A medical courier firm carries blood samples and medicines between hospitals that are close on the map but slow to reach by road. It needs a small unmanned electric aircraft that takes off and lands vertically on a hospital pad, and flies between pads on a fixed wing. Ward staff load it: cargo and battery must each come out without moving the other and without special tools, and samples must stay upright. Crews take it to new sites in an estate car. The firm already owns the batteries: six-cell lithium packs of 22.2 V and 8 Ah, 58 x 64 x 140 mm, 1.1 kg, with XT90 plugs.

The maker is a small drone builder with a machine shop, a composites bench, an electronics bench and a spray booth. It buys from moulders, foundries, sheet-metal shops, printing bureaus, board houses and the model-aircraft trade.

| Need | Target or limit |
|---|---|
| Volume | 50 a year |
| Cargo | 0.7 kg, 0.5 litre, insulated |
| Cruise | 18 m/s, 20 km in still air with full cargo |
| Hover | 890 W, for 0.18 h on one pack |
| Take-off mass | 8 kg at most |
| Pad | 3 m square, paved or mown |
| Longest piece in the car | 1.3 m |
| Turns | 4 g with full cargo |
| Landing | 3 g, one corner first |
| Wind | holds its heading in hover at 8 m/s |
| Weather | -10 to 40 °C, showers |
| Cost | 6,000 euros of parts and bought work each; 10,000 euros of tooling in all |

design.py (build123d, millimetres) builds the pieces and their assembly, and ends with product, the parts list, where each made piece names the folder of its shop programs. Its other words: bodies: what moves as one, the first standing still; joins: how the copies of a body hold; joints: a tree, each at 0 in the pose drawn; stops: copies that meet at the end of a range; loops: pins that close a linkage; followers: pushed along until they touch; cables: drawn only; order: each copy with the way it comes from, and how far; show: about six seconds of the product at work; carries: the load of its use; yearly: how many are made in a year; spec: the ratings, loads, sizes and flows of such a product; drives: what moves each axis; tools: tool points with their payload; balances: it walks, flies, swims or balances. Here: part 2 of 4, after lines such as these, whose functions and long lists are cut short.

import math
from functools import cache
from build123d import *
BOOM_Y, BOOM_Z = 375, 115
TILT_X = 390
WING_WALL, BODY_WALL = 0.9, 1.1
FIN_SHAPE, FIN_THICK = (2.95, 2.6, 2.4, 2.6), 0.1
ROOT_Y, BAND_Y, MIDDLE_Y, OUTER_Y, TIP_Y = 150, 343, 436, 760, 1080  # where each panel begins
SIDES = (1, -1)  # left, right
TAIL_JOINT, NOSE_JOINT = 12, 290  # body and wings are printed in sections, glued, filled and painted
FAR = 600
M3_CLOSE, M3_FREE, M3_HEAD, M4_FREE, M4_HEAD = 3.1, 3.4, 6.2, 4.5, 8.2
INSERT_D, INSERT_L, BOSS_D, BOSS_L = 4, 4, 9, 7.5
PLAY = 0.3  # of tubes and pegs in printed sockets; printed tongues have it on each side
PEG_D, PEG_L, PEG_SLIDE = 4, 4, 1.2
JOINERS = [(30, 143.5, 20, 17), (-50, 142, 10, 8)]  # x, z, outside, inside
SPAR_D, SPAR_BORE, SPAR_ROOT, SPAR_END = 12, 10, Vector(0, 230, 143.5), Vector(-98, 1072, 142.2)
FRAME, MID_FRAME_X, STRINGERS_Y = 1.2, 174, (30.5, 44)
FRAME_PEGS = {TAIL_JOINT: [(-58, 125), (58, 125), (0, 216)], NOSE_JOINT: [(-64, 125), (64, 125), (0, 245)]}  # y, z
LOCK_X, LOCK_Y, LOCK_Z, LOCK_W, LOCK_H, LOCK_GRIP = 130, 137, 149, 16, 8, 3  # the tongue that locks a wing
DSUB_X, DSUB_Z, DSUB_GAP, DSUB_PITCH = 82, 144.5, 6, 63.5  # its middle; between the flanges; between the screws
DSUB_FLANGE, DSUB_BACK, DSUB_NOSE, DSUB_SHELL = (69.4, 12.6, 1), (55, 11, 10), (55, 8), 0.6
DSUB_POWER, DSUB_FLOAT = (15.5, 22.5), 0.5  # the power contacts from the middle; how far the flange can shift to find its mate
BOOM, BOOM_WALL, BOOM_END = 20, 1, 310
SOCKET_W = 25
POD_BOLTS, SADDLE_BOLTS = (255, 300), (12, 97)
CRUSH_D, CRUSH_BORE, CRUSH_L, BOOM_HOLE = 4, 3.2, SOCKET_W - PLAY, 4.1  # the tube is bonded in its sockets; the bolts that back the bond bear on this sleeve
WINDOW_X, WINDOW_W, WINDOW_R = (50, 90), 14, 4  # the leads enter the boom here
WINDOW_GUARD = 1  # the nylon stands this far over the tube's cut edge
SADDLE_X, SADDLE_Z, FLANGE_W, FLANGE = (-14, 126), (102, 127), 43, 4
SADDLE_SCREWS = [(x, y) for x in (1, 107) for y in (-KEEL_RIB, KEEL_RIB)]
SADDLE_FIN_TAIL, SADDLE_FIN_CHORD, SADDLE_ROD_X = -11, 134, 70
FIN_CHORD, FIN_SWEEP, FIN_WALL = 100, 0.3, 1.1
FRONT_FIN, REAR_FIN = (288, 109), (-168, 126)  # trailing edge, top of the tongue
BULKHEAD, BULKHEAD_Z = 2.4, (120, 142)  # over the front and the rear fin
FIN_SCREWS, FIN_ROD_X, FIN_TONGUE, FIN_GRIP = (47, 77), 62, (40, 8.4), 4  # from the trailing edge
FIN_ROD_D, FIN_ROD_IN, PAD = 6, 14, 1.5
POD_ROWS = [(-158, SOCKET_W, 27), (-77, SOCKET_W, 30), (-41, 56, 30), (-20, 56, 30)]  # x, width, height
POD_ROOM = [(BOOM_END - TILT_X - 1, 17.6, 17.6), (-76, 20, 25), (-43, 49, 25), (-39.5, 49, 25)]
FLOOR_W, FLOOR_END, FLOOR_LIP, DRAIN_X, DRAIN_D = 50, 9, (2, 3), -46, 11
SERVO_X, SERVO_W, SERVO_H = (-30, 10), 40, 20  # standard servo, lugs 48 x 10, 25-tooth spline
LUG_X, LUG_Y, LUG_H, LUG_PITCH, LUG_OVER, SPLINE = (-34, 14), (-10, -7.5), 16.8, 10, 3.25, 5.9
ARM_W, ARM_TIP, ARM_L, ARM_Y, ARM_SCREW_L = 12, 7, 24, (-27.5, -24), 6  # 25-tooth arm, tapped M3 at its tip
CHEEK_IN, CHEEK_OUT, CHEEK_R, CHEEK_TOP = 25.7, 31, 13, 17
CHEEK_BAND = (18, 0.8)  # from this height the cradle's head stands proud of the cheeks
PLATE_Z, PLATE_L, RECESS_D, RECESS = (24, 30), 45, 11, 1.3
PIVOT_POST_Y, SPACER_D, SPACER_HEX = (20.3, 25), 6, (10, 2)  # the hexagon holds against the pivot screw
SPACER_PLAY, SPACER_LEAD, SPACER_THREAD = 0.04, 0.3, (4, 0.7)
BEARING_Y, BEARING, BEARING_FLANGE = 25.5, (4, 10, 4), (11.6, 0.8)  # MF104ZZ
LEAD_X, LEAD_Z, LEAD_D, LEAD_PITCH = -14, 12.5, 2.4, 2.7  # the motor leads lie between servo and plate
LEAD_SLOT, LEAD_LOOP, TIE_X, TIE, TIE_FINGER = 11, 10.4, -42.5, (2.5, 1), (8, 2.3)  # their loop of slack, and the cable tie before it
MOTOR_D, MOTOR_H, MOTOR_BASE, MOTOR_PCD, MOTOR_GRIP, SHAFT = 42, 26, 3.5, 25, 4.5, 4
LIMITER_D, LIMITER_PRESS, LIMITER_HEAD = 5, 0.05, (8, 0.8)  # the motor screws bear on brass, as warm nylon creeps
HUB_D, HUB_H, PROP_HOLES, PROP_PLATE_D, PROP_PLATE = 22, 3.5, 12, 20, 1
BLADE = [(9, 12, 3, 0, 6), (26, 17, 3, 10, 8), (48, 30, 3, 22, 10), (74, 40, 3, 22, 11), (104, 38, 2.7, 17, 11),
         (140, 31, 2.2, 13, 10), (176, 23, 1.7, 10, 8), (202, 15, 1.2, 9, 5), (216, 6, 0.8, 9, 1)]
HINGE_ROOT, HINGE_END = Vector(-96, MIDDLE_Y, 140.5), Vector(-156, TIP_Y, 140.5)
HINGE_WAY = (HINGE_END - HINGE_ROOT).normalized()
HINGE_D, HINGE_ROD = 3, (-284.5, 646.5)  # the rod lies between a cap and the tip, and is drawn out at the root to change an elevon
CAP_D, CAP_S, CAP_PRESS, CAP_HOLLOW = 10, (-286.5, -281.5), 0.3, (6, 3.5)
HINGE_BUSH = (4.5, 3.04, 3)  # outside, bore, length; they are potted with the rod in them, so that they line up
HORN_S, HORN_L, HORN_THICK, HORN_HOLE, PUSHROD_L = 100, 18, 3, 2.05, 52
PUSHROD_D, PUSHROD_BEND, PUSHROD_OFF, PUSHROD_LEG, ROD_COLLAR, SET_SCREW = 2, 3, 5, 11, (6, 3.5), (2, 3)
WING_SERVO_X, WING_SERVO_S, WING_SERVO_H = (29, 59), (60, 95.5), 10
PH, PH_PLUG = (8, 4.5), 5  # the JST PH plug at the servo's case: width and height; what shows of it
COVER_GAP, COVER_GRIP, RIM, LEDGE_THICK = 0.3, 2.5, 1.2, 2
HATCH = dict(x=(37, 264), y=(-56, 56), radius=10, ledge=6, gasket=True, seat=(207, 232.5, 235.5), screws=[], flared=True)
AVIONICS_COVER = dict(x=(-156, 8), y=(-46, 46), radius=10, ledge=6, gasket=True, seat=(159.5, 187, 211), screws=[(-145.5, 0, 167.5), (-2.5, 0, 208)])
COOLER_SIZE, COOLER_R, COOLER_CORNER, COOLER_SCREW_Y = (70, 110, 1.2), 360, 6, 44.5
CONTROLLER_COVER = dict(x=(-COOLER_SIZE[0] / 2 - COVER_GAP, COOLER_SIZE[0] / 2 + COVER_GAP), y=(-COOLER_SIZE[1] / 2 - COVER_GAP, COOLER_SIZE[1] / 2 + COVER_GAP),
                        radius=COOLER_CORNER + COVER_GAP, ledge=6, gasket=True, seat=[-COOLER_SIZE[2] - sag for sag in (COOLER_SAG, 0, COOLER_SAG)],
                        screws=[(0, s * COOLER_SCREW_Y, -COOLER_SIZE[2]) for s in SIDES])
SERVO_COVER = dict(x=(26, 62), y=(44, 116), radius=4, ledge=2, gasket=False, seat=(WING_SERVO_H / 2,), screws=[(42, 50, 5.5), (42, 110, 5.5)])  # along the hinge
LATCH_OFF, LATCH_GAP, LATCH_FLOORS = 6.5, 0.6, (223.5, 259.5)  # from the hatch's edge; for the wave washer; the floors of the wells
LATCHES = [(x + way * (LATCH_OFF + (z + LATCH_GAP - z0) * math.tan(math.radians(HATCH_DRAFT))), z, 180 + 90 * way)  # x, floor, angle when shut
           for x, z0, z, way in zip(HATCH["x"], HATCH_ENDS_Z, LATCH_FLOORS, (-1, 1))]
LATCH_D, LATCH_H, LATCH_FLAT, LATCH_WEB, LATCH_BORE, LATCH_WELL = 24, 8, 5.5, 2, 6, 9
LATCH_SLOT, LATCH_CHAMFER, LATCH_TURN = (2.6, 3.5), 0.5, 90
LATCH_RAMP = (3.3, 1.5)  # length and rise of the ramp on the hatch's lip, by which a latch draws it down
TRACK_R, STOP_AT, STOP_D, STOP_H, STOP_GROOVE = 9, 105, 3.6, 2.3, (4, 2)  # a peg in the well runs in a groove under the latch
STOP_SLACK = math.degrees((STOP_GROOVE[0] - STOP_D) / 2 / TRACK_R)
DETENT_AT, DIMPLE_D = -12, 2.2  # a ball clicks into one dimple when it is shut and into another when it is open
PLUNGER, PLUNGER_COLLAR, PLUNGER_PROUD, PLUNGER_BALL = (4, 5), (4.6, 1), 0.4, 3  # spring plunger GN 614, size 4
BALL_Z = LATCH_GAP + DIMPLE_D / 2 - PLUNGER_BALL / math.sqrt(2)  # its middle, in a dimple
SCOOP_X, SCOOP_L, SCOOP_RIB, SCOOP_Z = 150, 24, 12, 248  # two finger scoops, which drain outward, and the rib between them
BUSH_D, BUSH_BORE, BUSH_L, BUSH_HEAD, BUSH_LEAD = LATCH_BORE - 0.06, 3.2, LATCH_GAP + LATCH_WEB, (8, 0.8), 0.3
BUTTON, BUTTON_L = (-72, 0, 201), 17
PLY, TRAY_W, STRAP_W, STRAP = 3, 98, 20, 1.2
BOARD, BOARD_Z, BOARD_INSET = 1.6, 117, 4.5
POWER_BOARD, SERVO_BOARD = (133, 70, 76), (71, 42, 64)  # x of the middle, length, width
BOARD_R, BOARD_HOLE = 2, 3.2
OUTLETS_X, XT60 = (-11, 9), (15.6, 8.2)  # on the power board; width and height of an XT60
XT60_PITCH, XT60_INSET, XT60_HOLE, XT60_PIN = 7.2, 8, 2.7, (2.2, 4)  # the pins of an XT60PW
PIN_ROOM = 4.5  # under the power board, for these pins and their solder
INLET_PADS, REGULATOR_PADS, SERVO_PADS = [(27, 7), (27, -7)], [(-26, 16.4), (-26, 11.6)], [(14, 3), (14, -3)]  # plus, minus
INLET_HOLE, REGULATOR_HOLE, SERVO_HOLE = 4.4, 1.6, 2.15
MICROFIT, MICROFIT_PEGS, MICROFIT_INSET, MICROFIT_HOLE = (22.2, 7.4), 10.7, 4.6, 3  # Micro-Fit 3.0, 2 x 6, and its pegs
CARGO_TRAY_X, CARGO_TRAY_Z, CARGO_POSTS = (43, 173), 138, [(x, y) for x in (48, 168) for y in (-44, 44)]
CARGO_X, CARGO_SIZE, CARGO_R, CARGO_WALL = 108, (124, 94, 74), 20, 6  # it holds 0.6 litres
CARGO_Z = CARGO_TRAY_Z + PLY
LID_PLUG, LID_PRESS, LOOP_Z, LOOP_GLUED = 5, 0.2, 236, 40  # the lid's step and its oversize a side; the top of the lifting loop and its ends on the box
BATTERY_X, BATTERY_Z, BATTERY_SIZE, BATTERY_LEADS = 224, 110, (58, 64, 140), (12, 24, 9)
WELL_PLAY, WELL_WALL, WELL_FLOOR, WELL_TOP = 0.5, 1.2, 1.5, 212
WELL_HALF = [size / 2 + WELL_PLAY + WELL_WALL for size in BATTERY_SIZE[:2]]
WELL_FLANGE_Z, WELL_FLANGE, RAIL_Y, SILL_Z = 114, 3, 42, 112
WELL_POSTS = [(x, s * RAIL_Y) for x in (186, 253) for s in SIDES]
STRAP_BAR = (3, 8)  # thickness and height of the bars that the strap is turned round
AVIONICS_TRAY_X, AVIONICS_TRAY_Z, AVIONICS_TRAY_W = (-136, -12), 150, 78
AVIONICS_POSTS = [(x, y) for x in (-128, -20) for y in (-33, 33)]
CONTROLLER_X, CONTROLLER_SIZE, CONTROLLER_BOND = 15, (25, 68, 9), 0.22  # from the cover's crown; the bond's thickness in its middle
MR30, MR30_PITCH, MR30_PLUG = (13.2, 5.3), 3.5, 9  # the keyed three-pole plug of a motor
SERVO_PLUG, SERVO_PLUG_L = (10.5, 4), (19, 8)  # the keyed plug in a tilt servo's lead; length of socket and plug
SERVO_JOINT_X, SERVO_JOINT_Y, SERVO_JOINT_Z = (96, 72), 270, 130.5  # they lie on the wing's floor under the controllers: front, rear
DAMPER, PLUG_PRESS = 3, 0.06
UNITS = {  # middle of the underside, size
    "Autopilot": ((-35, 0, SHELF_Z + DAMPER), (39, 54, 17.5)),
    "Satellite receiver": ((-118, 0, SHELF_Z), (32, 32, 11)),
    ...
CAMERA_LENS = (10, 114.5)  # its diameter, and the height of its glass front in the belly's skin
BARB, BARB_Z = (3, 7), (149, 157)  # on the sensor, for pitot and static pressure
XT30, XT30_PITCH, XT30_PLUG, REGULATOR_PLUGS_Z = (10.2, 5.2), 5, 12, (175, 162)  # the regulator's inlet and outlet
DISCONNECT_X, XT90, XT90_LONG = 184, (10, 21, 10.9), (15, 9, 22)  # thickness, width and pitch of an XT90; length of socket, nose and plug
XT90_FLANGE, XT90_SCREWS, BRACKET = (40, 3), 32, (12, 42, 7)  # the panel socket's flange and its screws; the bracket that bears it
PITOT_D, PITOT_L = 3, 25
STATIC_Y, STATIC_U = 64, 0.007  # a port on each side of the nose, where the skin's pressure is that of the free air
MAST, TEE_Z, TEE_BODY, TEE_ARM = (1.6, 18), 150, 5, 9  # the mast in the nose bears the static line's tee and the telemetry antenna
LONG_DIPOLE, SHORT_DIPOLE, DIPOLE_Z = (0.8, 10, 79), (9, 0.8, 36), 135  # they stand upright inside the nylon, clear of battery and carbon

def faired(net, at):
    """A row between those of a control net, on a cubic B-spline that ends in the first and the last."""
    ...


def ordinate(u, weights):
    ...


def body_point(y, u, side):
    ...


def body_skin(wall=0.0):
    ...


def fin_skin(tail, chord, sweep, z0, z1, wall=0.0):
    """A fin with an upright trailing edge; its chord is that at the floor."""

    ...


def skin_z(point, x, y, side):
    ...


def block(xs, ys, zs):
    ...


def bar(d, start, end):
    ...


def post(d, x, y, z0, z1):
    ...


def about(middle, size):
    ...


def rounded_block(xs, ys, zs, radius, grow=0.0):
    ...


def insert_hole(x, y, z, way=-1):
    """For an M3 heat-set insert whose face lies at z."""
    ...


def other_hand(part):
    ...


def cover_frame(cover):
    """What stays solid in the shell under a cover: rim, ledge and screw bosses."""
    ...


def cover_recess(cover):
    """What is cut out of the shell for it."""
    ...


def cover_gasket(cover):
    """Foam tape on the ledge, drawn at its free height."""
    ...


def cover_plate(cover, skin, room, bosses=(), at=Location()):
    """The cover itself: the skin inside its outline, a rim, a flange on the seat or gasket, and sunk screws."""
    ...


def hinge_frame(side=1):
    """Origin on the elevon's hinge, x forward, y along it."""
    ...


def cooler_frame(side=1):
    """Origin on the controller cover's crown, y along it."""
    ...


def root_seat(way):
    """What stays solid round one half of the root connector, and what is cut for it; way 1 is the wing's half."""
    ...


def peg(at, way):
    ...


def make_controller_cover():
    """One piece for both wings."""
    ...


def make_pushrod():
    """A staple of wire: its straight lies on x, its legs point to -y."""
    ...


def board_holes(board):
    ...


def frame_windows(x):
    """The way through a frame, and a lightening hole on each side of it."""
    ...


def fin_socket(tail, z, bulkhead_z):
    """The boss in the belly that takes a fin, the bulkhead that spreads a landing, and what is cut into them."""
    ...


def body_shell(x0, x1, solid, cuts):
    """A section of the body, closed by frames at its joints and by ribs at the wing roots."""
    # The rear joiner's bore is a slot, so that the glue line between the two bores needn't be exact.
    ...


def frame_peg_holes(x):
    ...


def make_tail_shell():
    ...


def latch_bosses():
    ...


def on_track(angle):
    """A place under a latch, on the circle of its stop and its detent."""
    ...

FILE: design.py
def stringer(y):
    """It ties the posts of boards and cargo tray to the frames; water passes its limber hole."""
    x = MID_FRAME_X - 20
    z = skin_z(body_point, x, y, -1) + BODY_WALL
    web = block((0, MID_FRAME_X), about(y, FRAME), (0, BOARD_Z - 1)) - bar(4, (x, y - 2, z), (x, y + 2, z))
    if abs(y) < POWER_BOARD[2] / 2:
        web -= block((POWER_BOARD[0] + OUTLETS_X[0] - XT60_PITCH - 2, POWER_BOARD[0] + OUTLETS_X[1] + XT60_PITCH + 2), about(y, 4), (BOARD_Z - PIN_ROOM, FAR))
    return web


def make_centre_shell():
    seats = [(x, y, BOARD_Z) for board in (POWER_BOARD, SERVO_BOARD) for x, y in board_holes(board)] + [(x, y, CARGO_TRAY_Z) for x, y in CARGO_POSTS]
    seats += [(x, y, WELL_FLANGE_Z) for x, y in WELL_POSTS]
    solid = [*cover_frame(HATCH), block(about(MID_FRAME_X, FRAME), (-FAR, FAR), (0, FAR)), *(post(BOSS_D - 1, x, y, 0, z) for x, y, z in seats), *latch_bosses()]
    cuts = [cover_recess(HATCH), frame_windows(MID_FRAME_X), *(hole for x, y, z in seats for hole in insert_hole(x, y, z))]
    cuts.append(block(about(MID_FRAME_X, FRAME + 1), about(0, TRAY_W + 2), (200, 250)))
    pegs = [peg((x, y, z), (way, 0, 0)) for x, way in ((TAIL_JOINT, -1), (NOSE_JOINT, 1)) for y, z in FRAME_PEGS[x]]
    for x, z, turn in LATCHES:
        well, detent, top = Location((x, 0, z), turn), on_track(DETENT_AT), PLUNGER_PROUD
        solid += [post(BOSS_D, x, 0, z - BOSS_L, z), well * post(PLUNGER[0] + 3.4, *detent, top - PLUNGER[1] - 1.5, 0)]
        cuts += [post(LATCH_D + 1, x, 0, z, FAR), *insert_hole(x, 0, z)]
        cuts += [well * post(d + PLAY, *detent, top - deep, top) for d, deep in (PLUNGER, PLUNGER_COLLAR)]
        pegs.append(well * post(STOP_D, *on_track(STOP_AT), -1, STOP_H))
    seat, pocket = root_seat(-1)
    solid += seat + [other_hand(s) for s in seat]
    cuts += pocket + [other_hand(s) for s in pocket]
    for s in SIDES:
        solid += [stringer(s * y) for y in STRINGERS_Y]
        solid.append(block((MID_FRAME_X, FAR), about(s * RAIL_Y, 2 * FRAME), (0, WELL_FLANGE_Z - 1)))
        solid.append(block((0, JOINERS[0][0] + 8), about(s * 62, FRAME), (0, FAR)))
        solid.append(block(about(LOCK_X, LOCK_W + 5), (s * (LOCK_Y - 11), s * ROOT_Y), (LOCK_Z - LOCK_H - 2.5, FAR)))
        cuts.append(block(about(LOCK_X, LOCK_W + 2 * PLAY), (s * (LOCK_Y - 9), s * FAR), (LOCK_Z - LOCK_H - 2 * PLAY, LOCK_Z)))
        cuts += [post(M4_FREE, LOCK_X, s * LOCK_Y, LOCK_Z - 1, FAR), post(M4_HEAD, LOCK_X, s * LOCK_Y, LOCK_Z + LOCK_GRIP, FAR)]
    with BuildPart() as shell:
        add(body_shell(TAIL_JOINT, NOSE_JOINT, solid, cuts))
        add(pegs)
    return shell.part


def air_ports():
    """Mouth and inward way of the pitot port, and of the left and the right static port."""
    at = body_point(STATIC_Y, STATIC_U, 1)
    inward = (body_point(STATIC_Y, STATIC_U + 1e-4, 1) - at).cross(body_point(STATIC_Y + 1e-3, STATIC_U, 1) - at).normalized()
    return [(body_point(0, 0, 1), Vector(-1, 0, 0)), *((mirrored(at, s), mirrored(inward, s)) for s in SIDES)]


MAST_X = about(FRONT_FIN[0] + FIN_ROD_X, MAST[0])


def make_nose_shell():
    boss, socket = fin_socket(*FRONT_FIN, BULKHEAD_Z[0])
    mast = block(MAST_X, about(0, MAST[1]), (0, FAR))
    seats, bores = ([bar(d, at - inward, at + inward * long) for at, inward in air_ports()] for d, long in ((PITOT_D + 4, 14), (PITOT_D + PLAY, 16)))
    return body_shell(NOSE_JOINT, FAR, [*boss, mast, *seats], [*socket, *bores, *frame_peg_holes(NOSE_JOINT)])


def make_hatch():
    scoop = lambda s, grow: rounded_block(about(SCOOP_X, SCOOP_L), sorted((s * SCOOP_RIB / 2, s * HATCH["y"][1])), (SCOOP_Z - grow, FAR), 6, grow)
    with BuildPart() as hatch:
        add(cover_plate(HATCH, body_skin(), body_skin(BODY_WALL), [*latch_bosses(), *(scoop(s, RIM) for s in SIDES)]))
        add([scoop(s, 0) for s in SIDES], mode=Mode.SUBTRACT)
        for (x, z, _), way in zip(LATCHES, (1, -1)):
            floor, (long, rise), edge = z + LATCH_GAP, LATCH_RAMP, LATCH_OFF + COVER_GAP
            with BuildPart(mode=Mode.SUBTRACT):
                with BuildSketch(Plane.XZ):
                    Polygon(*((x + way * out, floor + up) for out, up in ((edge - long, -2 * rise), (edge + long, 0), (LATCH_D, 0), (LATCH_D, 30), (edge - long, 30))[::way]), align=None)
                extrude(amount=LATCH_D, both=True)
                add(post(LATCH_D + 1, x, 0, 0, FAR), mode=Mode.INTERSECT)
    return hatch.part


def make_avionics_cover():
    x, y, z = BUTTON
    with BuildPart() as cover:
        add(cover_plate(AVIONICS_COVER, body_skin(), body_skin(BODY_WALL), [post(19, x, y, z - 2, FAR)]))
        add([post(7 + PLAY, x, y, z - 3, FAR), post(16, x, y, z, FAR)], mode=Mode.SUBTRACT)
    return cover.part


def make_latch():
    """A disc that laps over the hatch; a quarter turn with a coin brings its flat to the seam. It stops and clicks at both ends."""
    with BuildPart() as latch:
        with BuildSketch(Plane.XZ):
            r = LATCH_D / 2
            Polygon((LATCH_BORE / 2, 0), (r, 0), (r, LATCH_H - LATCH_CHAMFER), (r - LATCH_CHAMFER, LATCH_H),
                    (LATCH_WELL / 2, LATCH_H), (LATCH_WELL / 2, LATCH_WEB), (LATCH_BORE / 2, LATCH_WEB), align=None)
        revolve(axis=Axis.Z)
        add(block((-r, -LATCH_FLAT), (-r, r), (0, LATCH_H)), mode=Mode.SUBTRACT)
        add(block(about(0, LATCH_SLOT[0]), (-r, r), (LATCH_H - LATCH_SLOT[1], LATCH_H)), mode=Mode.SUBTRACT)
        with BuildSketch():
            SlotArc(CenterArc((0, 0), TRACK_R, STOP_AT - LATCH_TURN + STOP_SLACK, LATCH_TURN - 2 * STOP_SLACK, mode=Mode.PRIVATE), STOP_GROOVE[0])
        extrude(amount=STOP_GROOVE[1], mode=Mode.SUBTRACT)
        with Locations(*(on_track(DETENT_AT - turn) for turn in (0, LATCH_TURN))):
            Cone(DIMPLE_D / 2, 0, DIMPLE_D / 2, align=(Align.CENTER, Align.CENTER, Align.MIN), mode=Mode.SUBTRACT)
    return latch.part


def make_latch_bush():
    with BuildPart() as bush:
        with BuildSketch(Plane.XZ):
            r, (head, high), bore = BUSH_D / 2, BUSH_HEAD, BUSH_BORE / 2
            Polygon((bore, 0), (r - BUSH_LEAD, 0), (r, BUSH_LEAD), (r, BUSH_L), (head / 2, BUSH_L), (head / 2, BUSH_L + high), (bore, BUSH_L + high), align=None)
        revolve(axis=Axis.Z)
    return bush.part


# ================================================================ fins, saddle and boom
def body_fin(tail, top):
    """Hollow, with a tongue into the belly; a long key reaches its screws through the foot and the pad."""
    belly = skin_z(body_point, tail + FIN_CHORD * 1.2, 0, -1)
    rod_x, screws = tail + FIN_ROD_X, [tail + dx for dx in FIN_SCREWS]
    with BuildPart() as room:
        add(fin_skin(tail, FIN_CHORD, FIN_SWEEP, PAD + 1.5, min(belly - 3, top - 8), FIN_WALL))
        add(block(about(rod_x, FIN_ROD_D + 2.4), (-20, 20), (0, FAR)), mode=Mode.SUBTRACT)
    with BuildPart() as fin:
        add(fin_skin(tail, FIN_CHORD, FIN_SWEEP, PAD, top + 9))
        add(body_skin().moved(Location((0, 0, -PLAY))), mode=Mode.SUBTRACT)
        add(rounded_block(about(rod_x, FIN_TONGUE[0]), about(0, FIN_TONGUE[1]), (top - 10, top), FIN_TONGUE[1] / 2 - 0.1))
        add(room.part, mode=Mode.SUBTRACT)
        add([post(FIN_ROD_D + PLAY, rod_x, 0, 0, FAR), *(post(d, x, 0, 0, z) for x in screws for d, z in ((M3_FREE, FAR), (M3_HEAD, top - FIN_GRIP)))], mode=Mode.SUBTRACT)
    return fin.part


def make_front_fin():
    return body_fin(*FRONT_FIN)


def make_rear_fin():
    return body_fin(*REAR_FIN)


def wear_pad(chord, key_holes=()):
    with BuildPart() as pad:
        add(fin_skin(0, chord, 0, 0, PAD))
        for x in key_holes:
            add(post(M3_FREE, x, 0, 0, PAD), mode=Mode.SUBTRACT)
    return pad.part


def make_body_fin_pad():
    return wear_pad(FIN_CHORD, FIN_SCREWS)


def make_saddle_fin_pad():
    return wear_pad(SADDLE_FIN_CHORD)


def boom_socket(x0, x1, z):
    """For the square tube, with a lead-in at x0."""
    with BuildPart() as socket:
        for x, size in ((x0, BOOM + PLAY + 1), (x0 + 0.5, BOOM + PLAY), (x1, BOOM + PLAY)):
            with BuildSketch(Plane.YZ.offset(x)), Locations((0, z)):
                Rectangle(size, size)
        loft(ruled=True)
    return socket.part


def make_saddle():
    low, top = SADDLE_Z
    with BuildPart() as room:
        add(fin_skin(SADDLE_FIN_TAIL, SADDLE_FIN_CHORD, 0, PAD + 1.5, low - 1, FIN_WALL))
        add(block(about(SADDLE_ROD_X, FIN_ROD_D + 2.4), (-20, 20), (0, FAR)), mode=Mode.SUBTRACT)
    with BuildPart() as saddle:
        add(block(SADDLE_X, about(0, SOCKET_W), SADDLE_Z))
        fillet(saddle.edges().filter_by(Axis.X).group_by(Axis.Z)[0], 2)
        add(rounded_block(SADDLE_X, about(0, FLANGE_W), (top - FLANGE, top), 5))
        add(fin_skin(SADDLE_FIN_TAIL, SADDLE_FIN_CHORD, 0, PAD, low + 1))
        add([room.part, boom_socket(*SADDLE_X, BOOM_Z), rounded_block(WINDOW_X, about(0, WINDOW_W), (BOOM_Z, FAR), WINDOW_R)], mode=Mode.SUBTRACT)
        add([bar(CRUSH_D + PLAY, (x, -20, BOOM_Z), (x, 20, BOOM_Z)) for x in SADDLE_BOLTS], mode=Mode.SUBTRACT)
        add([post(M3_FREE, x, y, top - FLANGE, top) for x, y in SADDLE_SCREWS], mode=Mode.SUBTRACT)
        add([post(FIN_ROD_D + PLAY, SADDLE_ROD_X, 0, 0, low + 1), *(post(6, SADDLE_ROD_X + dx, 0, 0, PAD + 3) for dx in (-20, 20))], mode=Mode.SUBTRACT)
    return saddle.part


BOOM_HOLES = sorted([*SADDLE_BOLTS, *(s * x for x in POD_BOLTS for s in (-1, 1))])
BOOM_WINDOW = (WINDOW_X[1] - WINDOW_X[0] + 2 * WINDOW_GUARD, WINDOW_W + 2 * WINDOW_GUARD, WINDOW_R + WINDOW_GUARD)


def make_boom():
    with BuildPart() as boom:
        with BuildSketch(Plane.YZ):
            Rectangle(BOOM, BOOM)
            Rectangle(BOOM - 2 * BOOM_WALL, BOOM - 2 * BOOM_WALL, mode=Mode.SUBTRACT)
        extrude(amount=BOOM_END, both=True)
        with BuildSketch(Plane.XZ), Locations(*((x, 0) for x in BOOM_HOLES)):
            Circle(BOOM_HOLE / 2)
        extrude(amount=BOOM, both=True, mode=Mode.SUBTRACT)
        with BuildSketch(), Locations((sum(WINDOW_X) / 2, 0)):
            RectangleRounded(*BOOM_WINDOW)
        extrude(amount=BOOM, mode=Mode.SUBTRACT)
    return boom.part


def make_crush_sleeve():
    return tube(CRUSH_D, CRUSH_BORE, 0, CRUSH_L)


# ================================================================ tilt pod
def along_y(d, y0, y1, x=0.0, z=0.0):
    return bar(d, (x, y0, z), (x, y1, z))


FINGER_Z = LEAD_Z - LEAD_D / 2


def make_pod():
    half, servo = POD_ROWS[-1][2] / 2, SERVO_H / 2
    with BuildPart() as room:
        for x, wide, high in POD_ROOM:
            with BuildSketch(Plane.YZ.offset(x)):
                RectangleRounded(wide, high, 2)
        loft(ruled=True)
    with BuildPart() as pod:
        for x, wide, high in POD_ROWS:
            with BuildSketch(Plane.YZ.offset(x)):
                RectangleRounded(wide, high, 0.8)
        loft(ruled=True)
        face = POD_ROWS[-1][0]
        with BuildSketch(Plane.XZ):
            Polygon((face - 1, -half), (FLOOR_END + FLOOR_LIP[0], -half), (FLOOR_END, FLOOR_LIP[1] - half), (FLOOR_END, -servo), (face - 1, -servo), align=None)
        extrude(amount=FLOOR_W / 2, both=True)
        with BuildSketch(Plane.XZ.offset(-PIVOT_POST_Y[1])):
            Circle(8)
            Polygon((face - 1, -servo), (8, -servo), (8, 0), (0, 8), (face - 1, 8), align=None)
        extrude(amount=PIVOT_POST_Y[1] - PIVOT_POST_Y[0])
        add([boom_socket(POD_ROWS[0][0], BOOM_END - TILT_X, 0), room.part], mode=Mode.SUBTRACT)
        back, near = POD_ROOM[-1][0], -POD_ROWS[-1][1] / 2
        add(block((SERVO_X[0] - PLAY, face), (-SERVO_W / 2 - 1, PIVOT_POST_Y[0]), (-servo, servo + PLAY)), mode=Mode.SUBTRACT)  # the servo's pocket
        add(block((back + 1.5, face), (near + 2.5, LUG_Y[1]), (-servo, half)), mode=Mode.SUBTRACT)  # the bay of its lug
        add(block((back, SERVO_X[0] - PLAY), (near + 1, LUG_Y[0]), (-half + 1, servo)))  # the boss that the lug is drawn against
        add(block((LUG_X[0] - LUG_OVER - PLAY, face), (LUG_Y[0], PIVOT_POST_Y[0]), about(0, LUG_H + 2 * PLAY)), mode=Mode.SUBTRACT)  # room for the screws' heads
        add(block((back - 1, face), (6, PIVOT_POST_Y[0]), (-servo, servo + PLAY)), mode=Mode.SUBTRACT)  # the way of its lead
        add(block((-62, face), about(0, LEAD_SLOT), (servo, half)), mode=Mode.SUBTRACT)  # the way of the motor's leads
        add(block((TIE_X - TIE[0], back + 2), about(0, TIE_FINGER[0]), (FINGER_Z - TIE_FINGER[1], FINGER_Z)))  # they are tied to this finger
        for z in about(0, LUG_PITCH):  # the inserts are set from outside, and the screws go in straight through the other wall
            add([along_y(d, y0, y1, LUG_X[0], z) for d, y0, y1 in ((INSERT_D, near, near + INSERT_L), (M3_FREE, near, 0), (M3_HEAD, 0, -near))], mode=Mode.SUBTRACT)
        add([along_y(CRUSH_D + PLAY, -20, 20, x - TILT_X) for x in POD_BOLTS], mode=Mode.SUBTRACT)
        add(post(DRAIN_D, DRAIN_X, 0, -half, 0), mode=Mode.SUBTRACT)
        add(along_y(SPACER_D, *PIVOT_POST_Y), mode=Mode.SUBTRACT)
        with BuildSketch(Plane.XZ.offset(-PIVOT_POST_Y[0])):
            RegularPolygon((SPACER_HEX[0] + PLAY) / 2, 6, major_radius=False)
        extrude(amount=-SPACER_HEX[1], mode=Mode.SUBTRACT)
    return pod.part


def motor_holes():
    return [(sx * MOTOR_PCD / 8**0.5, sy * MOTOR_PCD / 8**0.5) for sx in (-1, 1) for sy in (-1, 1)]


def arm_blade(grow=0.0):
    """The flat of a tilt servo's arm, or the pocket for it."""
    root, tip = ARM_W / 2 + grow, ARM_TIP / 2 + grow
    with BuildPart() as blade:
        with BuildSketch(Plane.XZ.offset(-ARM_Y[0])):
            Circle(root)
            Polygon((root, 0), (tip, ARM_L), (-tip, ARM_L), (-root, 0), align=None)
            with Locations((0, ARM_L)):
                Circle(tip)
        extrude(amount=ARM_Y[0] - ARM_Y[1] - 2 * grow)
    return blade.part


def make_cradle():
    (low, top), (band, proud) = PLATE_Z, CHEEK_BAND
    with BuildPart() as cradle:
        with BuildSketch(Plane.XZ):
            with BuildLine():
                Polyline((CHEEK_R, 0), (CHEEK_TOP, band), (-CHEEK_TOP, band), (-CHEEK_R, 0))
                ThreePointArc((-CHEEK_R, 0), (0, -CHEEK_R), (CHEEK_R, 0))
            make_face()
        extrude(amount=CHEEK_OUT, both=True)
        with BuildSketch(Plane.XZ):
            Polygon((CHEEK_TOP, band), (PLATE_L / 2, low + 1), (PLATE_L / 2, top), (-PLATE_L / 2, top), (-PLATE_L / 2, low + 1), (-CHEEK_TOP, band), align=None)
        extrude(amount=CHEEK_OUT + proud, both=True)
        with BuildSketch(Plane.YZ), Locations((0, low - 30)):
            RectangleRounded(2 * CHEEK_IN, 60, 2.5)
        extrude(amount=PLATE_L, both=True, mode=Mode.SUBTRACT)
        add([arm_blade(PLAY / 2), block(about(0, ARM_W + PLAY), ARM_Y, (-CHEEK_R - 1, 0))], mode=Mode.SUBTRACT)  # the servo's arm slides in from the cheek's end
        add([along_y(d, -CHEEK_OUT - proud, y, z=ARM_L) for d, y in ((M3_CLOSE, ARM_Y[0]), (M3_HEAD, ARM_Y[1] - ARM_SCREW_L))], mode=Mode.SUBTRACT)  # the screw in its tip takes the torque
        add([along_y(M3_FREE, -CHEEK_OUT, 0), along_y(RECESS_D, -CHEEK_OUT, RECESS - CHEEK_OUT)], mode=Mode.SUBTRACT)
        add([along_y(BEARING[1], 0, CHEEK_OUT), along_y(BEARING_FLANGE[0] + 0.4, BEARING_Y + BEARING[2] - BEARING_FLANGE[1], CHEEK_OUT)], mode=Mode.SUBTRACT)
        with Locations(Plane((0, 0, low), z_dir=(0, 0, -1))), Locations(*motor_holes()):
            CounterBoreHole(LIMITER_D / 2, LIMITER_HEAD[0] / 2 + PLAY, top - low - MOTOR_GRIP + LIMITER_HEAD[1], top - low)
        add(post(8, 0, 0, low, top), mode=Mode.SUBTRACT)
        add(rounded_block((-PLATE_L, LEAD_X + 1.7 * LEAD_PITCH), about(0, LEAD_D + 0.8), (low - 1, top), LEAD_D / 2), mode=Mode.SUBTRACT)  # the leads are laid in from behind
    return cradle.part


SPACER_L = BEARING_Y - PIVOT_POST_Y[0]


def make_pivot_spacer():
    with BuildPart() as spacer:
        with BuildSketch():
            RegularPolygon(SPACER_HEX[0] / 2, 6, major_radius=False)
        extrude(amount=SPACER_HEX[1])
        with BuildSketch():
            Circle((SPACER_D - SPACER_PLAY) / 2)
        extrude(amount=SPACER_L)
        chamfer(spacer.edges().sort_by(Axis.Z)[-1], SPACER_LEAD)
        Hole(SPACER_THREAD[0] / 2)
    return spacer.part


def make_clamp_plate():
    with BuildPart() as plate:
        with BuildSketch():
            Circle(PROP_PLATE_D / 2)
            Circle(SHAFT / 2 + 0.15, mode=Mode.SUBTRACT)
            with GridLocations(PROP_HOLES, 0, 2, 1):
                Circle(M3_FREE / 2, mode=Mode.SUBTRACT)
        extrude(amount=PROP_PLATE)
    return plate.part


# ================================================================ trays, boards and cargo box
def tray(xs, wide, screws, windows, slots=()):
    """Plywood, its underside on z = 0; windows and slots are x, y, length, width."""
    with BuildPart() as part:
        with BuildSketch():
            with Locations((sum(xs) / 2, 0)):
                RectangleRounded(xs[1] - xs[0], wide, 3)
            for cutouts, radius in ((windows, 5), (slots, 1)):
                for x, y, long, across in cutouts:
                    with Locations((x, y)):
                        RectangleRounded(long, across, radius, mode=Mode.SUBTRACT)
            for place in screws:
                with Locations(place):
                    Circle(M3_FREE / 2, mode=Mode.SUBTRACT)
        extrude(amount=PLY)
    return part.part


def make_cargo_tray():
    notches = [(CARGO_X, s * (CARGO_SIZE[1] / 2 + 3), STRAP_W + 2, 6) for s in SIDES]
    return tray(CARGO_TRAY_X, TRAY_W, CARGO_POSTS, [(CARGO_X + dx, 0, 34, 56) for dx in (-32, 32)], notches)


def make_battery_tray():
    """A well with windows, flanges for its four screws, bars for the strap, and a bracket for the battery's socket."""
    (a, b), low, inside = WELL_HALF, BATTERY_Z - WELL_FLOOR, BATTERY_SIZE[1] / 2 + STRAP
    (rear, _), (front, _) = WELL_POSTS[0], WELL_POSTS[-1]
    wall, tip = BATTERY_X - a, DISCONNECT_X - BRACKET[0] / 2
    with BuildPart() as well:
        add(rounded_block(about(BATTERY_X, 2 * a), about(0, 2 * b), (low, WELL_TOP), 3))
        add(block((tip, wall + WELL_WALL), about(0, BRACKET[1]), (WELL_TOP - BRACKET[2], WELL_TOP)))
        for s in SIDES:
            add(rounded_block((rear - 5, front + 4), sorted((s * (b - 4), s * (RAIL_Y + 5))), (WELL_FLANGE_Z, WELL_FLANGE_Z + WELL_FLANGE), 3))
            add(block(about(BATTERY_X, STRAP_W + 12), (s * inside, s * (inside + STRAP_BAR[0])), (WELL_TOP - STRAP_BAR[1], WELL_TOP)))
            with BuildSketch(Plane.XZ.offset(s * (BRACKET[1] - RIM) / 2)):
                Polygon((tip, WELL_TOP), (tip, WELL_TOP - BRACKET[2]), (wall - 2, low), (wall + RIM / 2, low), (wall + RIM / 2, WELL_TOP), align=None)
            extrude(amount=RIM / 2, both=True)
        add(rounded_block(about(BATTERY_X, 2 * a), about(0, 2 * b), (BATTERY_Z, FAR), 3, -WELL_WALL), mode=Mode.SUBTRACT)
        with BuildSketch(Plane.YZ.offset(BATTERY_X)), Locations((0, (BATTERY_Z + WELL_TOP) / 2 - 4)):
            RectangleRounded(BRACKET[1] - 10, 70, 8)
        extrude(amount=a + 1, both=True, mode=Mode.SUBTRACT)
        with BuildSketch(Plane.XZ), Locations((BATTERY_X, 131)):
            RectangleRounded(40, 18, 8)
        extrude(amount=b + 1, both=True, mode=Mode.SUBTRACT)
        add(post(30, BATTERY_X, 0, low, BATTERY_Z), mode=Mode.SUBTRACT)
        for wide, z0, z1 in ((2 * inside, WELL_TOP - STRAP_BAR[1], WELL_TOP), (2 * RAIL_Y, WELL_TOP - STRAP_BAR[1] - 4, WELL_TOP - STRAP_BAR[1])):
            add(block(about(BATTERY_X, STRAP_W + 2), about(0, wide), (z0, z1)), mode=Mode.SUBTRACT)
        add(block((tip, DISCONNECT_X + XT90[0] / 2 + PLAY), about(0, XT90[1] + 2 * PLAY), (WELL_TOP - BRACKET[2], WELL_TOP)), mode=Mode.SUBTRACT)  # the socket slides in with its leads on
        add([hole for y in about(0, XT90_SCREWS) for hole in insert_hole(DISCONNECT_X, y, WELL_TOP)], mode=Mode.SUBTRACT)
        add([post(M3_FREE, x, y, WELL_FLANGE_Z, WELL_FLANGE_Z + WELL_FLANGE) for x, y in WELL_POSTS], mode=Mode.SUBTRACT)
    return well.part


def make_avionics_tray():
    return tray(AVIONICS_TRAY_X, AVIONICS_TRAY_W, AVIONICS_POSTS, [(-78, 0, 30, 20)])


def bare_board(board, holes):
    """holes: the places of pins, pegs and wires, by their diameter."""
    x, long, wide = board
    with BuildPart() as part:
        with BuildSketch():
            RectangleRounded(long, wide, BOARD_R)
            for d, places in {BOARD_HOLE: [(hx - x, hy) for hx, hy in board_holes(board)], **holes}.items():
                with Locations(*places):
                    Circle(d / 2, mode=Mode.SUBTRACT)
        extrude(amount=BOARD)
    return part.part


def make_power_board():
    pins = [(x, side * (POWER_BOARD[2] / 2 - XT60_INSET)) for side in SIDES for outlet in OUTLETS_X for x in about(outlet, XT60_PITCH)]
    return bare_board(POWER_BOARD, {INLET_HOLE: INLET_PADS, REGULATOR_HOLE: REGULATOR_PADS, XT60_HOLE: pins})


def make_servo_board():
    pegs = [(x, side * (SERVO_BOARD[2] / 2 - MICROFIT_INSET)) for side in SIDES for x in about(0, MICROFIT_PEGS)]
    return bare_board(SERVO_BOARD, {SERVO_HOLE: SERVO_PADS, MICROFIT_HOLE: pegs})


def make_cargo_box():
    long, wide, high = CARGO_SIZE
    with BuildPart() as box:
        with BuildSketch():
            RectangleRounded(long, wide, CARGO_R)
        extrude(amount=high)
        with BuildSketch(Plane.XY.offset(high)):
            RectangleRounded(long - 2 * CARGO_WALL, wide - 2 * CARGO_WALL, CARGO_R - CARGO_WALL)
        extrude(amount=CARGO_WALL - high, mode=Mode.SUBTRACT)
    return box.part


def make_cargo_lid():
    """Its step is a push fit in the box."""
    with BuildPart() as lid:
        with BuildSketch():
            RectangleRounded(*CARGO_SIZE[:2], CARGO_R)
        extrude(amount=CARGO_WALL)
        with BuildSketch():
            RectangleRounded(*(size - 2 * (CARGO_WALL - LID_PRESS) for size in CARGO_SIZE[:2]), CARGO_R - CARGO_WALL + LID_PRESS)
        extrude(amount=-LID_PLUG)
    return lid.part


def make_damping_pad():
    with BuildPart() as pad:
        with BuildSketch():
            RectangleRounded(*(size - 4 for size in UNITS["Autopilot"][1][:2]), 3)
        extrude(amount=DAMPER)
    return pad.part


# ================================================================ bought parts
def button_screw(d, length):
    """ISO 7380."""
    head, high = 1.9 * d, 0.55 * d
    with BuildPart() as screw:
        with BuildSketch(Plane.XZ):
            with BuildLine():
                Polyline((0.39 * d, high), (0, high), (0, -length), (0.38 * d, -length), (d / 2, 0.12 * d - length), (d / 2, 0), (head / 2, 0), (head / 2, 0.15 * high))
                RadiusArc((head / 2, 0.15 * high), (0.39 * d, high), -d)
            make_face()
        revolve(axis=Axis.Z)
        with BuildSketch(Plane.XY.offset(high)):
            RegularPolygon((d + 1) / 4, 6, major_radius=False)
        extrude(amount=-0.35 * d, mode=Mode.SUBTRACT)
    return screw.part


def make_lock_nut():
    """ISO 10511 M3."""
    with BuildPart() as nut:
        with BuildSketch():
            RegularPolygon(2.75, 6, major_radius=False)
        extrude(amount=2.4)
        Cylinder(2.6, 4, align=(Align.CENTER, Align.CENTER, Align.MIN))
        Hole(1.5)
    return nut.part


def tube(outside, inside, z0, z1):
    with BuildPart() as part:
        with BuildSketch(Plane.XY.offset(z0)):
            Circle(outside / 2)
            if inside:
                Circle(inside / 2, mode=Mode.SUBTRACT)
        extrude(amount=z1 - z0)
    return part.part


def unit(size):
    """A cased unit that stands on z = 0."""
    with BuildPart() as case:
        with BuildSketch():
            RectangleRounded(*size[:2], 2)
        extrude(amount=size[2])
        chamfer(case.edges().group_by(Axis.Z)[-1], 0.8)
    return case.part


def strap(wide, z0, z1, band=(STRAP_W, STRAP)):
    with BuildPart() as loop:
        with BuildSketch(Plane.YZ), Locations((0, (z0 + z1) / 2)):
            RectangleRounded(wide + 2 * band[1], z1 - z0 + 2 * band[1], band[1])
            Rectangle(wide, z1 - z0, mode=Mode.SUBTRACT)
        extrude(amount=band[0] / 2, both=True)
    return loop.part

def make_battery_strap():
    """It passes over the battery; each end is turned round a bar and closed on itself."""
    wide, low = BATTERY_SIZE[1], WELL_TOP - STRAP_BAR[1]
    with BuildPart() as band:
        add(strap(wide, low, BATTERY_Z + BATTERY_SIZE[2]))
        add(block(about(0, 2 * STRAP_W), about(0, 2 * wide), (0, low)), mode=Mode.SUBTRACT)
        add([Pos(0, s * (wide / 2 + STRAP + STRAP_BAR[0] / 2), 0) * strap(STRAP_BAR[0], low, WELL_TOP) for s in SIDES])
    return band.part


def make_cargo_loop():
    """Webbing from end to end of the box, slack enough for the lid to slip out under it."""
    half, rim = CARGO_SIZE[0] / 2, CARGO_Z + CARGO_SIZE[2]
    with BuildPart() as loop:
        with BuildSketch(Plane.XZ):
            for grow, mode in ((STRAP, Mode.ADD), (0, Mode.SUBTRACT)):
                a, shoulder = half + grow, rim + CARGO_WALL + 1 + grow
                with BuildLine():
                    ThreePointArc((a, shoulder), (0, LOOP_Z + grow), (-a, shoulder))
                    Polyline((-a, shoulder), (-a, rim - LOOP_GLUED), (a, rim - LOOP_GLUED), (a, shoulder))
                make_face(mode=mode)
        extrude(amount=STRAP_W / 2, both=True)
    return loop.part


def make_cable_tie():
    low = FINGER_Z - TIE_FINGER[1]
    with BuildPart() as tie:
        add([strap(TIE_FINGER[0], low, FINGER_Z + LEAD_D, TIE), block(about(0, 4), about(0, 4.5), (low - 4, low - TIE[1] / 2))])
    return tie.part


def make_rod_collar():
    """DIN 705, its bore along y."""
    d, long = ROD_COLLAR
    with BuildPart() as collar:
        add(along_y(d, *about(0, long)))
        add([along_y(PUSHROD_D + 0.04, *about(0, long)), post(SET_SCREW[0], 0, 0, 0, d)], mode=Mode.SUBTRACT)
    return collar.part


def make_set_screw():
    """ISO 4026."""
    d, long = SET_SCREW
    with BuildPart() as screw:
        add(post(d, 0, 0, -long, 0))
        chamfer(screw.edges().sort_by(Axis.Z)[0], d / 4)
        with BuildSketch():
            RegularPolygon(0.45, 6, major_radius=False)
        extrude(amount=-long / 2, mode=Mode.SUBTRACT)
    return screw.part


def connector_key(wide, high, nose, less=0.0):
    with BuildPart() as key:
        with BuildSketch(Plane.XZ) as shape, Locations((0, high / 2)):
            Rectangle(wide - 2 - less, high - 2 - less)
            chamfer(shape.vertices().group_by(Axis.X)[0], (high - 2) / 3.5)
        extrude(amount=-nose)
    return key.part


def connector(wide, high, back, nose, plug):
    """A keyed socket and its plug, which meet at y = 0 and lie on z = 0."""
    with BuildPart() as socket:
        add([block(about(0, wide), (-back, 0), (0, high)), connector_key(wide, high, nose)])
    with BuildPart() as mate:
        add(block(about(0, wide), (0, plug), (0, high)))
        add(connector_key(wide, high, nose, PLUG_PRESS), mode=Mode.SUBTRACT)
    return socket.part, mate.part


def root_connector():
    """The body's socket and the wing's plug, which meet about y = 0."""
    (long, high, thick), (back_long, back_high, back), gap, halves = DSUB_FLANGE, DSUB_BACK, DSUB_GAP / 2, []
    for way in (-1, 1):
        with BuildPart() as half:
            with BuildSketch(Plane.XZ.offset(-way * gap)):
                RectangleRounded(long, high, 1)
                with GridLocations(DSUB_PITCH, 0, 2, 1):
                    Circle(1.5 + DSUB_FLOAT, mode=Mode.SUBTRACT)
            extrude(amount=-way * thick)
            add(block(about(0, back_long), (way * (gap + thick), way * (gap + thick + back)), about(0, back_high)))
            with BuildSketch(Plane.XZ.offset(gap)):
                for grow, mode in [(0, Mode.ADD)] if way < 0 else [(DSUB_SHELL, Mode.ADD), (-PLUG_PRESS / 2, Mode.SUBTRACT)]:
                    with BuildSketch(mode=mode) as shell:
                        Trapezoid(*DSUB_NOSE, 80)
                        fillet(shell.vertices(), 2.5)
                        if grow:
                            offset(amount=grow)
            extrude(amount=-DSUB_GAP)
        halves.append(half.part)
    return halves


def make_battery_socket():
    """XT90E, its flange on z = 0."""
    (long, thick), (back, nose, plug) = XT90_FLANGE, XT90_LONG
    socket, mate = (Pos(0, XT90[1] / 2, thick) * Rot(90, 0, 0) * half for half in connector(*XT90[:2], back, nose, plug))
    with BuildPart() as panel:
        with BuildSketch():
            SlotOverall(long, XT90[0], rotation=90)
            with GridLocations(0, XT90_SCREWS, 1, 2):
                Circle(M3_FREE / 2, mode=Mode.SUBTRACT)
        extrude(amount=thick)
        add(socket)
    return panel.part, mate


def make_battery():
    long, wide, high = BATTERY_LEADS
    return unit(BATTERY_SIZE) + block((STRAP_W / 2 + 4, STRAP_W / 2 + 4 + long), about(0, wide), (BATTERY_SIZE[2], BATTERY_SIZE[2] + high))


def make_limiter():
    """Its head lies on z = 0."""
    return tube(LIMITER_D + LIMITER_PRESS, 3.2, 0, MOTOR_GRIP) + tube(LIMITER_HEAD[0], 3.2, 0, LIMITER_HEAD[1])


def make_plunger():
    """Its collar's face on z = 0."""
    with BuildPart() as case:
        add([post(d, 0, 0, -long, 0) for d, long in (PLUNGER, PLUNGER_COLLAR)])
        add(post(PLUNGER_BALL + 0.06, 0, 0, 0.6 - PLUNGER[1], 0), mode=Mode.SUBTRACT)
    return case.part


def make_hinge_cap():
    return tube(CAP_D + CAP_PRESS, 0, *CAP_S) - post(CAP_HOLLOW[0], 0, 0, CAP_S[1] - CAP_HOLLOW[1], CAP_S[1])


def make_tee():
    """Its back lies on x = 0, its stem points to -x."""
    with BuildPart() as tee:
        x = -TEE_BODY / 2
        add([block(*(about(at, TEE_BODY) for at in (x, 0, 0))), along_y(BARB[0], -TEE_ARM, TEE_ARM, x), bar(BARB[0], (x, 0, 0), (x - TEE_ARM, 0, 0))])
    return tee.part


def make_tilt_servo():
    with BuildPart() as case:
        add(block(SERVO_X, about(0, SERVO_W), about(0, SERVO_H)))
        fillet(case.edges().filter_by(Axis.Y), 1.5)
        add(block((LUG_X[0] - LUG_OVER, LUG_X[1] + LUG_OVER), LUG_Y, about(0, LUG_H)))
        add([along_y(3.8, *LUG_Y, x, z) for x in LUG_X for z in about(0, LUG_PITCH)], mode=Mode.SUBTRACT)
        add(along_y(SPLINE + 0.1, -SERVO_W / 2, -12), mode=Mode.SUBTRACT)
    return case.part


def make_tilt_servo_arm():
    with BuildPart() as arm:
        add(arm_blade())
        add([along_y(11, ARM_Y[1], -SERVO_W / 2 - 0.3), along_y(SPLINE, ARM_Y[1], -12)])
        add([along_y(3, ARM_Y[0], ARM_Y[0] + 8), along_y(3, *ARM_Y, z=ARM_L)], mode=Mode.SUBTRACT)
    return arm.part


def make_wing_servo():
    """About its shaft, which points to +y from the face at y = 0."""
    with BuildPart() as case:
        add(block([x - PUSHROD_L for x in WING_SERVO_X], (WING_SERVO_S[0] - WING_SERVO_S[1], 0), about(0, WING_SERVO_H)))
        fillet(case.edges().filter_by(Axis.Y), 0.8)
        add(along_y(5.1, -6, 0), mode=Mode.SUBTRACT)
    return case.part


def make_wing_servo_arm():
    out = HORN_S - WING_SERVO_S[1]
    with BuildPart() as arm:
        with BuildSketch(Plane.XZ.offset(-out)):
            Circle(4)
            Polygon((4, 0), (2.8, HORN_L), (-2.8, HORN_L), (-4, 0), align=None)
            with Locations((0, HORN_L)):
                Circle(2.8)
                Circle(HORN_HOLE / 2, mode=Mode.SUBTRACT)
        extrude(amount=HORN_THICK / 2, both=True)
        add(along_y(5, -6, out))
    return arm.part


def make_motor_stator():
    """Base, bearing tube and twelve wound teeth, 35 x 15."""
    with BuildPart() as stator:
        add([post(37, 0, 0, 0, MOTOR_BASE), post(12, 0, 0, 0, 21.5)])
        with BuildSketch(Plane.XY.offset(6)):
            Circle(17.5)
            with PolarLocations(14, 12):
                Rectangle(8, 1.6, mode=Mode.SUBTRACT)
        extrude(amount=15)
        add([post(SHAFT + 0.04, 0, 0, 0, MOTOR_H), *(post(3, x, y, 0, MOTOR_BASE) for x, y in motor_holes())], mode=Mode.SUBTRACT)
    return stator.part


def make_motor_rotor():
    """Bell with its magnets, propeller seat and shaft."""
    r = MOTOR_D / 2
    with BuildPart() as rotor:
        with BuildSketch(Plane.XZ):
            Polygon((0, 0.5), (SHAFT / 2, 0.5), (SHAFT / 2, 21.5), (3, 21.5), (3, 22), (17.8, 22), (17.8, 4.2), (r, 4.2), (r, 21), (r - 4, MOTOR_H - 1.5),
                    (10, MOTOR_H - 1.5), (10, MOTOR_H), (SHAFT / 2, MOTOR_H), (SHAFT / 2, MOTOR_H + 7.5), (0, MOTOR_H + 7.5), align=None)
        revolve(axis=Axis.Z)
        with BuildSketch(Plane.XY.offset(21.5)), PolarLocations(13.6, 6, 30):
            SlotOverall(9, 5, rotation=90)
        extrude(amount=9, mode=Mode.SUBTRACT)
        add([post(3, x, 0, 21.6, MOTOR_H) for x in about(0, PROP_HOLES)], mode=Mode.SUBTRACT)
    return rotor.part


@cache
def make_propeller():
    """It lifts when it turns anticlockwise, seen from above; the hub's middle is the origin."""

    def profile(r, chord, thick, angle, ahead):
        c, s = math.cos(math.radians(angle)), math.sin(math.radians(angle))
        camber = 0.16 * chord * min(angle / 7, 1)

        def point(u, side):
            y, z = ahead - chord * u, camber * (u * (1 - u) - 0.17) + side * (thick / 2 * ordinate(u, FIN_SHAPE) + 0.15 * u)
            return Vector(r, y * c - z * s, y * s + z * c)

        rows = [[point((k / 8) ** 2, side) for k in range(9)] for side in SIDES]
        return Wire([*(Edge.make_spline(row, parameters=list(range(9))) for row in rows), Edge.make_line(rows[0][-1], rows[1][-1])])

    with BuildPart() as propeller:
        Cylinder(HUB_D / 2, HUB_H)
        blade = Solid.make_loft([profile(*faired(BLADE, k / 2)) for k in range(2 * len(BLADE) - 1)])
        with PolarLocations(0, 2):
            add(blade)
        add([post(SHAFT + 0.05, 0, 0, -9, 9), *(post(3.2, x, 0, -9, 9) for x in about(0, PROP_HOLES))], mode=Mode.SUBTRACT)
    return propeller.part


def make_bearing_outer_ring():
    with BuildPart() as ring:
        add([tube(BEARING[1], 8.4, 0, BEARING[2]), tube(8.4, 5.65, 0.3, BEARING[2] - 0.3), tube(BEARING_FLANGE[0], 8.4, BEARING[2] - BEARING_FLANGE[1], BEARING[2])])
    return ring.part


def make_arming_button():
    with BuildPart() as button:
        add([post(11, 0, 0, 0, 2), post(6, 0, 0, 2, 4.5), post(7, 0, 0, -12, 0), *(block(about(x, 0.6), about(0, 2), (-BUTTON_L, -12)) for x in (-2, 2))])
    return button.part


def make_button_nut():
    with BuildPart() as nut:
        with BuildSketch():
            RegularPolygon(5, 6, major_radius=False)
            Circle(3.5, mode=Mode.SUBTRACT)
        extrude(amount=-2)
    return nut.part


# ================================================================ places
# The diagonal pairs: the first two rotors turn anticlockwise, the others clockwise.
CORNERS = {"front right": (1, -1), "rear left": (-1, 1), "front left": (1, 1), "rear right": (-1, -1)}
PODS = [Location((end * TILT_X, side * BOOM_Y, BOOM_Z), (0, 90 - 90 * end, 0)) for end, side in CORNERS.values()]
HAND = {1: "left", -1: "right"}
MOTOR_TOP = PLATE_Z[1] + MOTOR_H
BOARD_TOP = BOARD_Z + BOARD
OUTLETS = [(POWER_BOARD[0] + x, side) for side in SIDES for x in OUTLETS_X]
COVER_SCREWS = [(Pos(at), COVER_GRIP) for at in AVIONICS_COVER["screws"]] + [(cooler_frame(side) * Pos(at), COOLER_SIZE[2]) for side in SIDES for at in CONTROLLER_COVER["screws"]]
COVER_SCREWS += [(hinge_frame(side) * Pos(x, side * s, z), COVER_GRIP) for side in SIDES for x, s, z in SERVO_COVER["screws"]]
BOARD_SCREWS = [(x, y) for board in (POWER_BOARD, SERVO_BOARD) for x, y in board_holes(board)]
TRAY_SCREWS = [(x, y, CARGO_TRAY_Z) for x, y in CARGO_POSTS] + [(x, y, AVIONICS_TRAY_Z) for x, y in AVIONICS_POSTS] + [(x, y, WELL_FLANGE_Z) for x, y in WELL_POSTS]
FIN_SEATS = [(tail + dx, 0, top) for tail, top in (FRONT_FIN, REAR_FIN) for dx in FIN_SCREWS]
KEEL_SEATS = [(x, side * BOOM_Y + y, SADDLE_Z[1]) for side in SIDES for x, y in SADDLE_SCREWS]
CROSS_BOLTS = [(x, side * BOOM_Y) for side in SIDES for x in BOOM_HOLES]
MOTOR_OUTLET = Pos(0, CONTROLLER_SIZE[1] / 2, (CONTROLLER_SIZE[2] - MR30[1]) / 2)
ELEVON_OUTLET = Pos(0, WING_SERVO_S[0] - WING_SERVO_S[1], -PH[1] / 2) * Rot(0, 0, 180)
REGULATOR_PORTS = [Pos(UNITS["Servo regulator"][0][0] - UNITS["Servo regulator"][1][0] / 2, UNITS["Servo regulator"][0][1], z) * Rot(0, 0, 90) for z in REGULATOR_PLUGS_Z]
DISCONNECT = Pos(DISCONNECT_X, 0, WELL_TOP)
TEE = Vector(MAST_X[0], 0, TEE_Z)
ROD_COLLARS = [(side, x, HORN_S - (HORN_THICK + ROD_COLLAR[1]) / 2 - PLAY) for side in SIDES for x in (0, PUSHROD_L)]
DOWN, LEFT, RIGHT = Rot(180, 0, 0), Rot(-90, 0, 0), Rot(90, 0, 0)  # where a piece's +z points


def on_hinge(side, x, s, z=0.0):
    return hinge_frame(side) * Pos(x, side * s, z)


def mirrored(v, side):
    return Vector(v.X, side * v.Y, v.Z)


def pointing(start, way):
    return Location(Plane(start, z_dir=way))


def facing(side):
    return Rot(0, 0, 90 - 90 * side)


def controller_at(side, end):
    """Upside down under the cover, its motor socket outward."""
    inner = COOLER_R - COOLER_SIZE[2]
    return cooler_frame(side) * Pos(0, 0, -COOLER_R) * Rot(0, end * math.degrees(CONTROLLER_X / inner), 0) * Pos(0, 0, inner - CONTROLLER_BOND) * facing(side) * Rot(0, 180, 0)


def root_at(side):
    return Pos(DSUB_X, side * ROOT_Y, DSUB_Z) * facing(side)


def face_of(name, way, dy=0.0, z=None):
    """The middle of a unit's front (1) or back (-1)."""
    (x, y, low), (long, _, high) = UNITS[name]
    return Vector(x + way * long / 2, y + dy, low + high / 2 if z is None else z)


if __name__ == "__main__":
    m3x6, m3x8, m3x20, m3x30, m4x8 = (button_screw(*size) for size in ((3, 6), (3, 8), (3, 20), (3, 30), (4, 8)))
    insert, lock_insert, nut = tube(INSERT_D, 3, -INSERT_L, 0), tube(5, 4, -6, 0), make_lock_nut()
    pod, cradle, spacer, servo, servo_arm = make_pod(), make_cradle(), make_pivot_spacer(), make_tilt_servo(), make_tilt_servo_arm()
    inner_ring, outer_ring = tube(5.6, BEARING[0], 0, BEARING[2]), make_bearing_outer_ring()
    stator, rotor, plate = make_motor_stator(), make_motor_rotor(), make_clamp_plate()
    anticlockwise, clockwise = make_propeller(), other_hand(make_propeller())
    boom, saddle, saddle_pad, fin_pad = make_boom(), make_saddle(), make_saddle_fin_pad(), make_body_fin_pad()
    spar, hinge_rod, dowel = tube(SPAR_D, SPAR_BORE, 0, (SPAR_END - SPAR_ROOT).length), tube(HINGE_D, 0, *HINGE_ROD), tube(PEG_D, 0, -PEG_L, PEG_L)
    saddle_rod, fin_rods = tube(FIN_ROD_D, 4, PAD, SADDLE_Z[0]), [tube(FIN_ROD_D, 4, PAD, top + FIN_ROD_IN) for _, top in (FRONT_FIN, REAR_FIN)]
    wing_servo, wing_arm, pushrod, collar = make_wing_servo(), make_wing_servo_arm(), make_pushrod(), make_rod_collar()
    crush_sleeve, cable_tie, set_screw = make_crush_sleeve(), make_cable_tie(), make_set_screw()
    latch, bush, wave_washer = make_latch(), make_latch_bush(), tube(12, 6.4, 0, LATCH_GAP)
    motor_socket, motor_plug = (MOTOR_OUTLET * half for half in connector(*MR30, 2, 5, MR30_PLUG))
    controller, cooler, cooler_gasket = unit(CONTROLLER_SIZE) + motor_socket, make_controller_cover(), cover_gasket(CONTROLLER_COVER)
    units = {name: Pos(place) * unit(size) for name, (place, size) in UNITS.items()}
    units["Air data sensor"] += [bar(BARB[0], at, at + (BARB[1], 0, 0)) for at in (face_of("Air data sensor", 1, z=z) for z in BARB_Z)]
    lens_x, lens_y, lens_top = UNITS["Landing camera"][0]
    units["Landing camera"] += post(CAMERA_LENS[0], lens_x, lens_y, CAMERA_LENS[1], lens_top + 1)
    regulator_socket, regulator_plug = connector(*XT30, 1, 5, XT30_PLUG)
    units["Servo regulator"] += [at * regulator_socket for at in REGULATOR_PORTS]
    outlet, outlet_plug = connector(*XT60, 9.9, 7.4, 16)
    outlet += [post(XT60_PIN[0], x, -XT60_INSET, -XT60_PIN[1], 0) for x in about(0, XT60_PITCH)]
    harness_socket, harness_plug = connector(*MICROFIT, 10, 2, 10)
    elevon_socket, elevon_plug = (ELEVON_OUTLET * half for half in connector(*PH, 1, 2, PH_PLUG))
    wing_servo += elevon_socket
    servo_socket, servo_plug = connector(*SERVO_PLUG, SERVO_PLUG_L[0], 4, SERVO_PLUG_L[1])
    (battery_socket, battery_plug), (root_socket, root_plug) = make_battery_socket(), root_connector()
    air_tube, short_dipole, limiter = tube(PITOT_D, 2, 0, PITOT_L), block(*(about(0, size) for size in SHORT_DIPOLE)), make_limiter()
    hinge_bush, hinge_cap, plunger, ball = tube(*HINGE_BUSH[:2], 0, HINGE_BUSH[2]), make_hinge_cap(), make_plunger(), Sphere(PLUNGER_BALL / 2)
    controllers = [controller_at(s, end) for s in SIDES for end in (1, -1)]
    servo_joints = [Pos(x, s * SERVO_JOINT_Y, SERVO_JOINT_Z) * facing(s) for s in SIDES for x in SERVO_JOINT_X]
    hinges = [pointing(mirrored(HINGE_ROOT, s), mirrored(HINGE_WAY, s)) for s in SIDES]
    flanges = [root_at(s) * Pos(x, way * DSUB_GAP / 2, 0) * Rot(90 * way, 0, 0) for way in (-1, 1) for s in SIDES for x in about(0, DSUB_PITCH)]
    latches = [Location((x, 0, z), turn) for x, z, turn in LATCHES]

    assembly = Compound(children=[
        make_centre_shell(),  # Centre shell-1
        make_nose_shell(),  # Nose shell-1
        make_tail_shell(),  # Tail shell-1
        make_hatch(),  # Hatch-1
        cover_gasket(HATCH),  # Hatch gasket-1
        make_avionics_cover(),  # Avionics cover-1
        cover_gasket(AVIONICS_COVER),  # Avionics gasket-1
        *[at * insert for at in latches],  # Latch insert
        *[at * Pos(*on_track(DETENT_AT), PLUNGER_PROUD) * plunger for at in latches],  # Latch plunger
        *[at * Pos(*on_track(DETENT_AT), BALL_Z) * ball for at in latches],  # Plunger ball
        *[at * wave_washer for at in latches],  # Latch wave washer
        *[at * Pos(0, 0, LATCH_GAP) * latch for at in latches],  # Latch
        *[at * bush for at in latches],  # Latch bush
        *[at * Pos(0, 0, BUSH_L + BUSH_HEAD[1]) * m3x8 for at in latches],  # Latch screw, thread lock
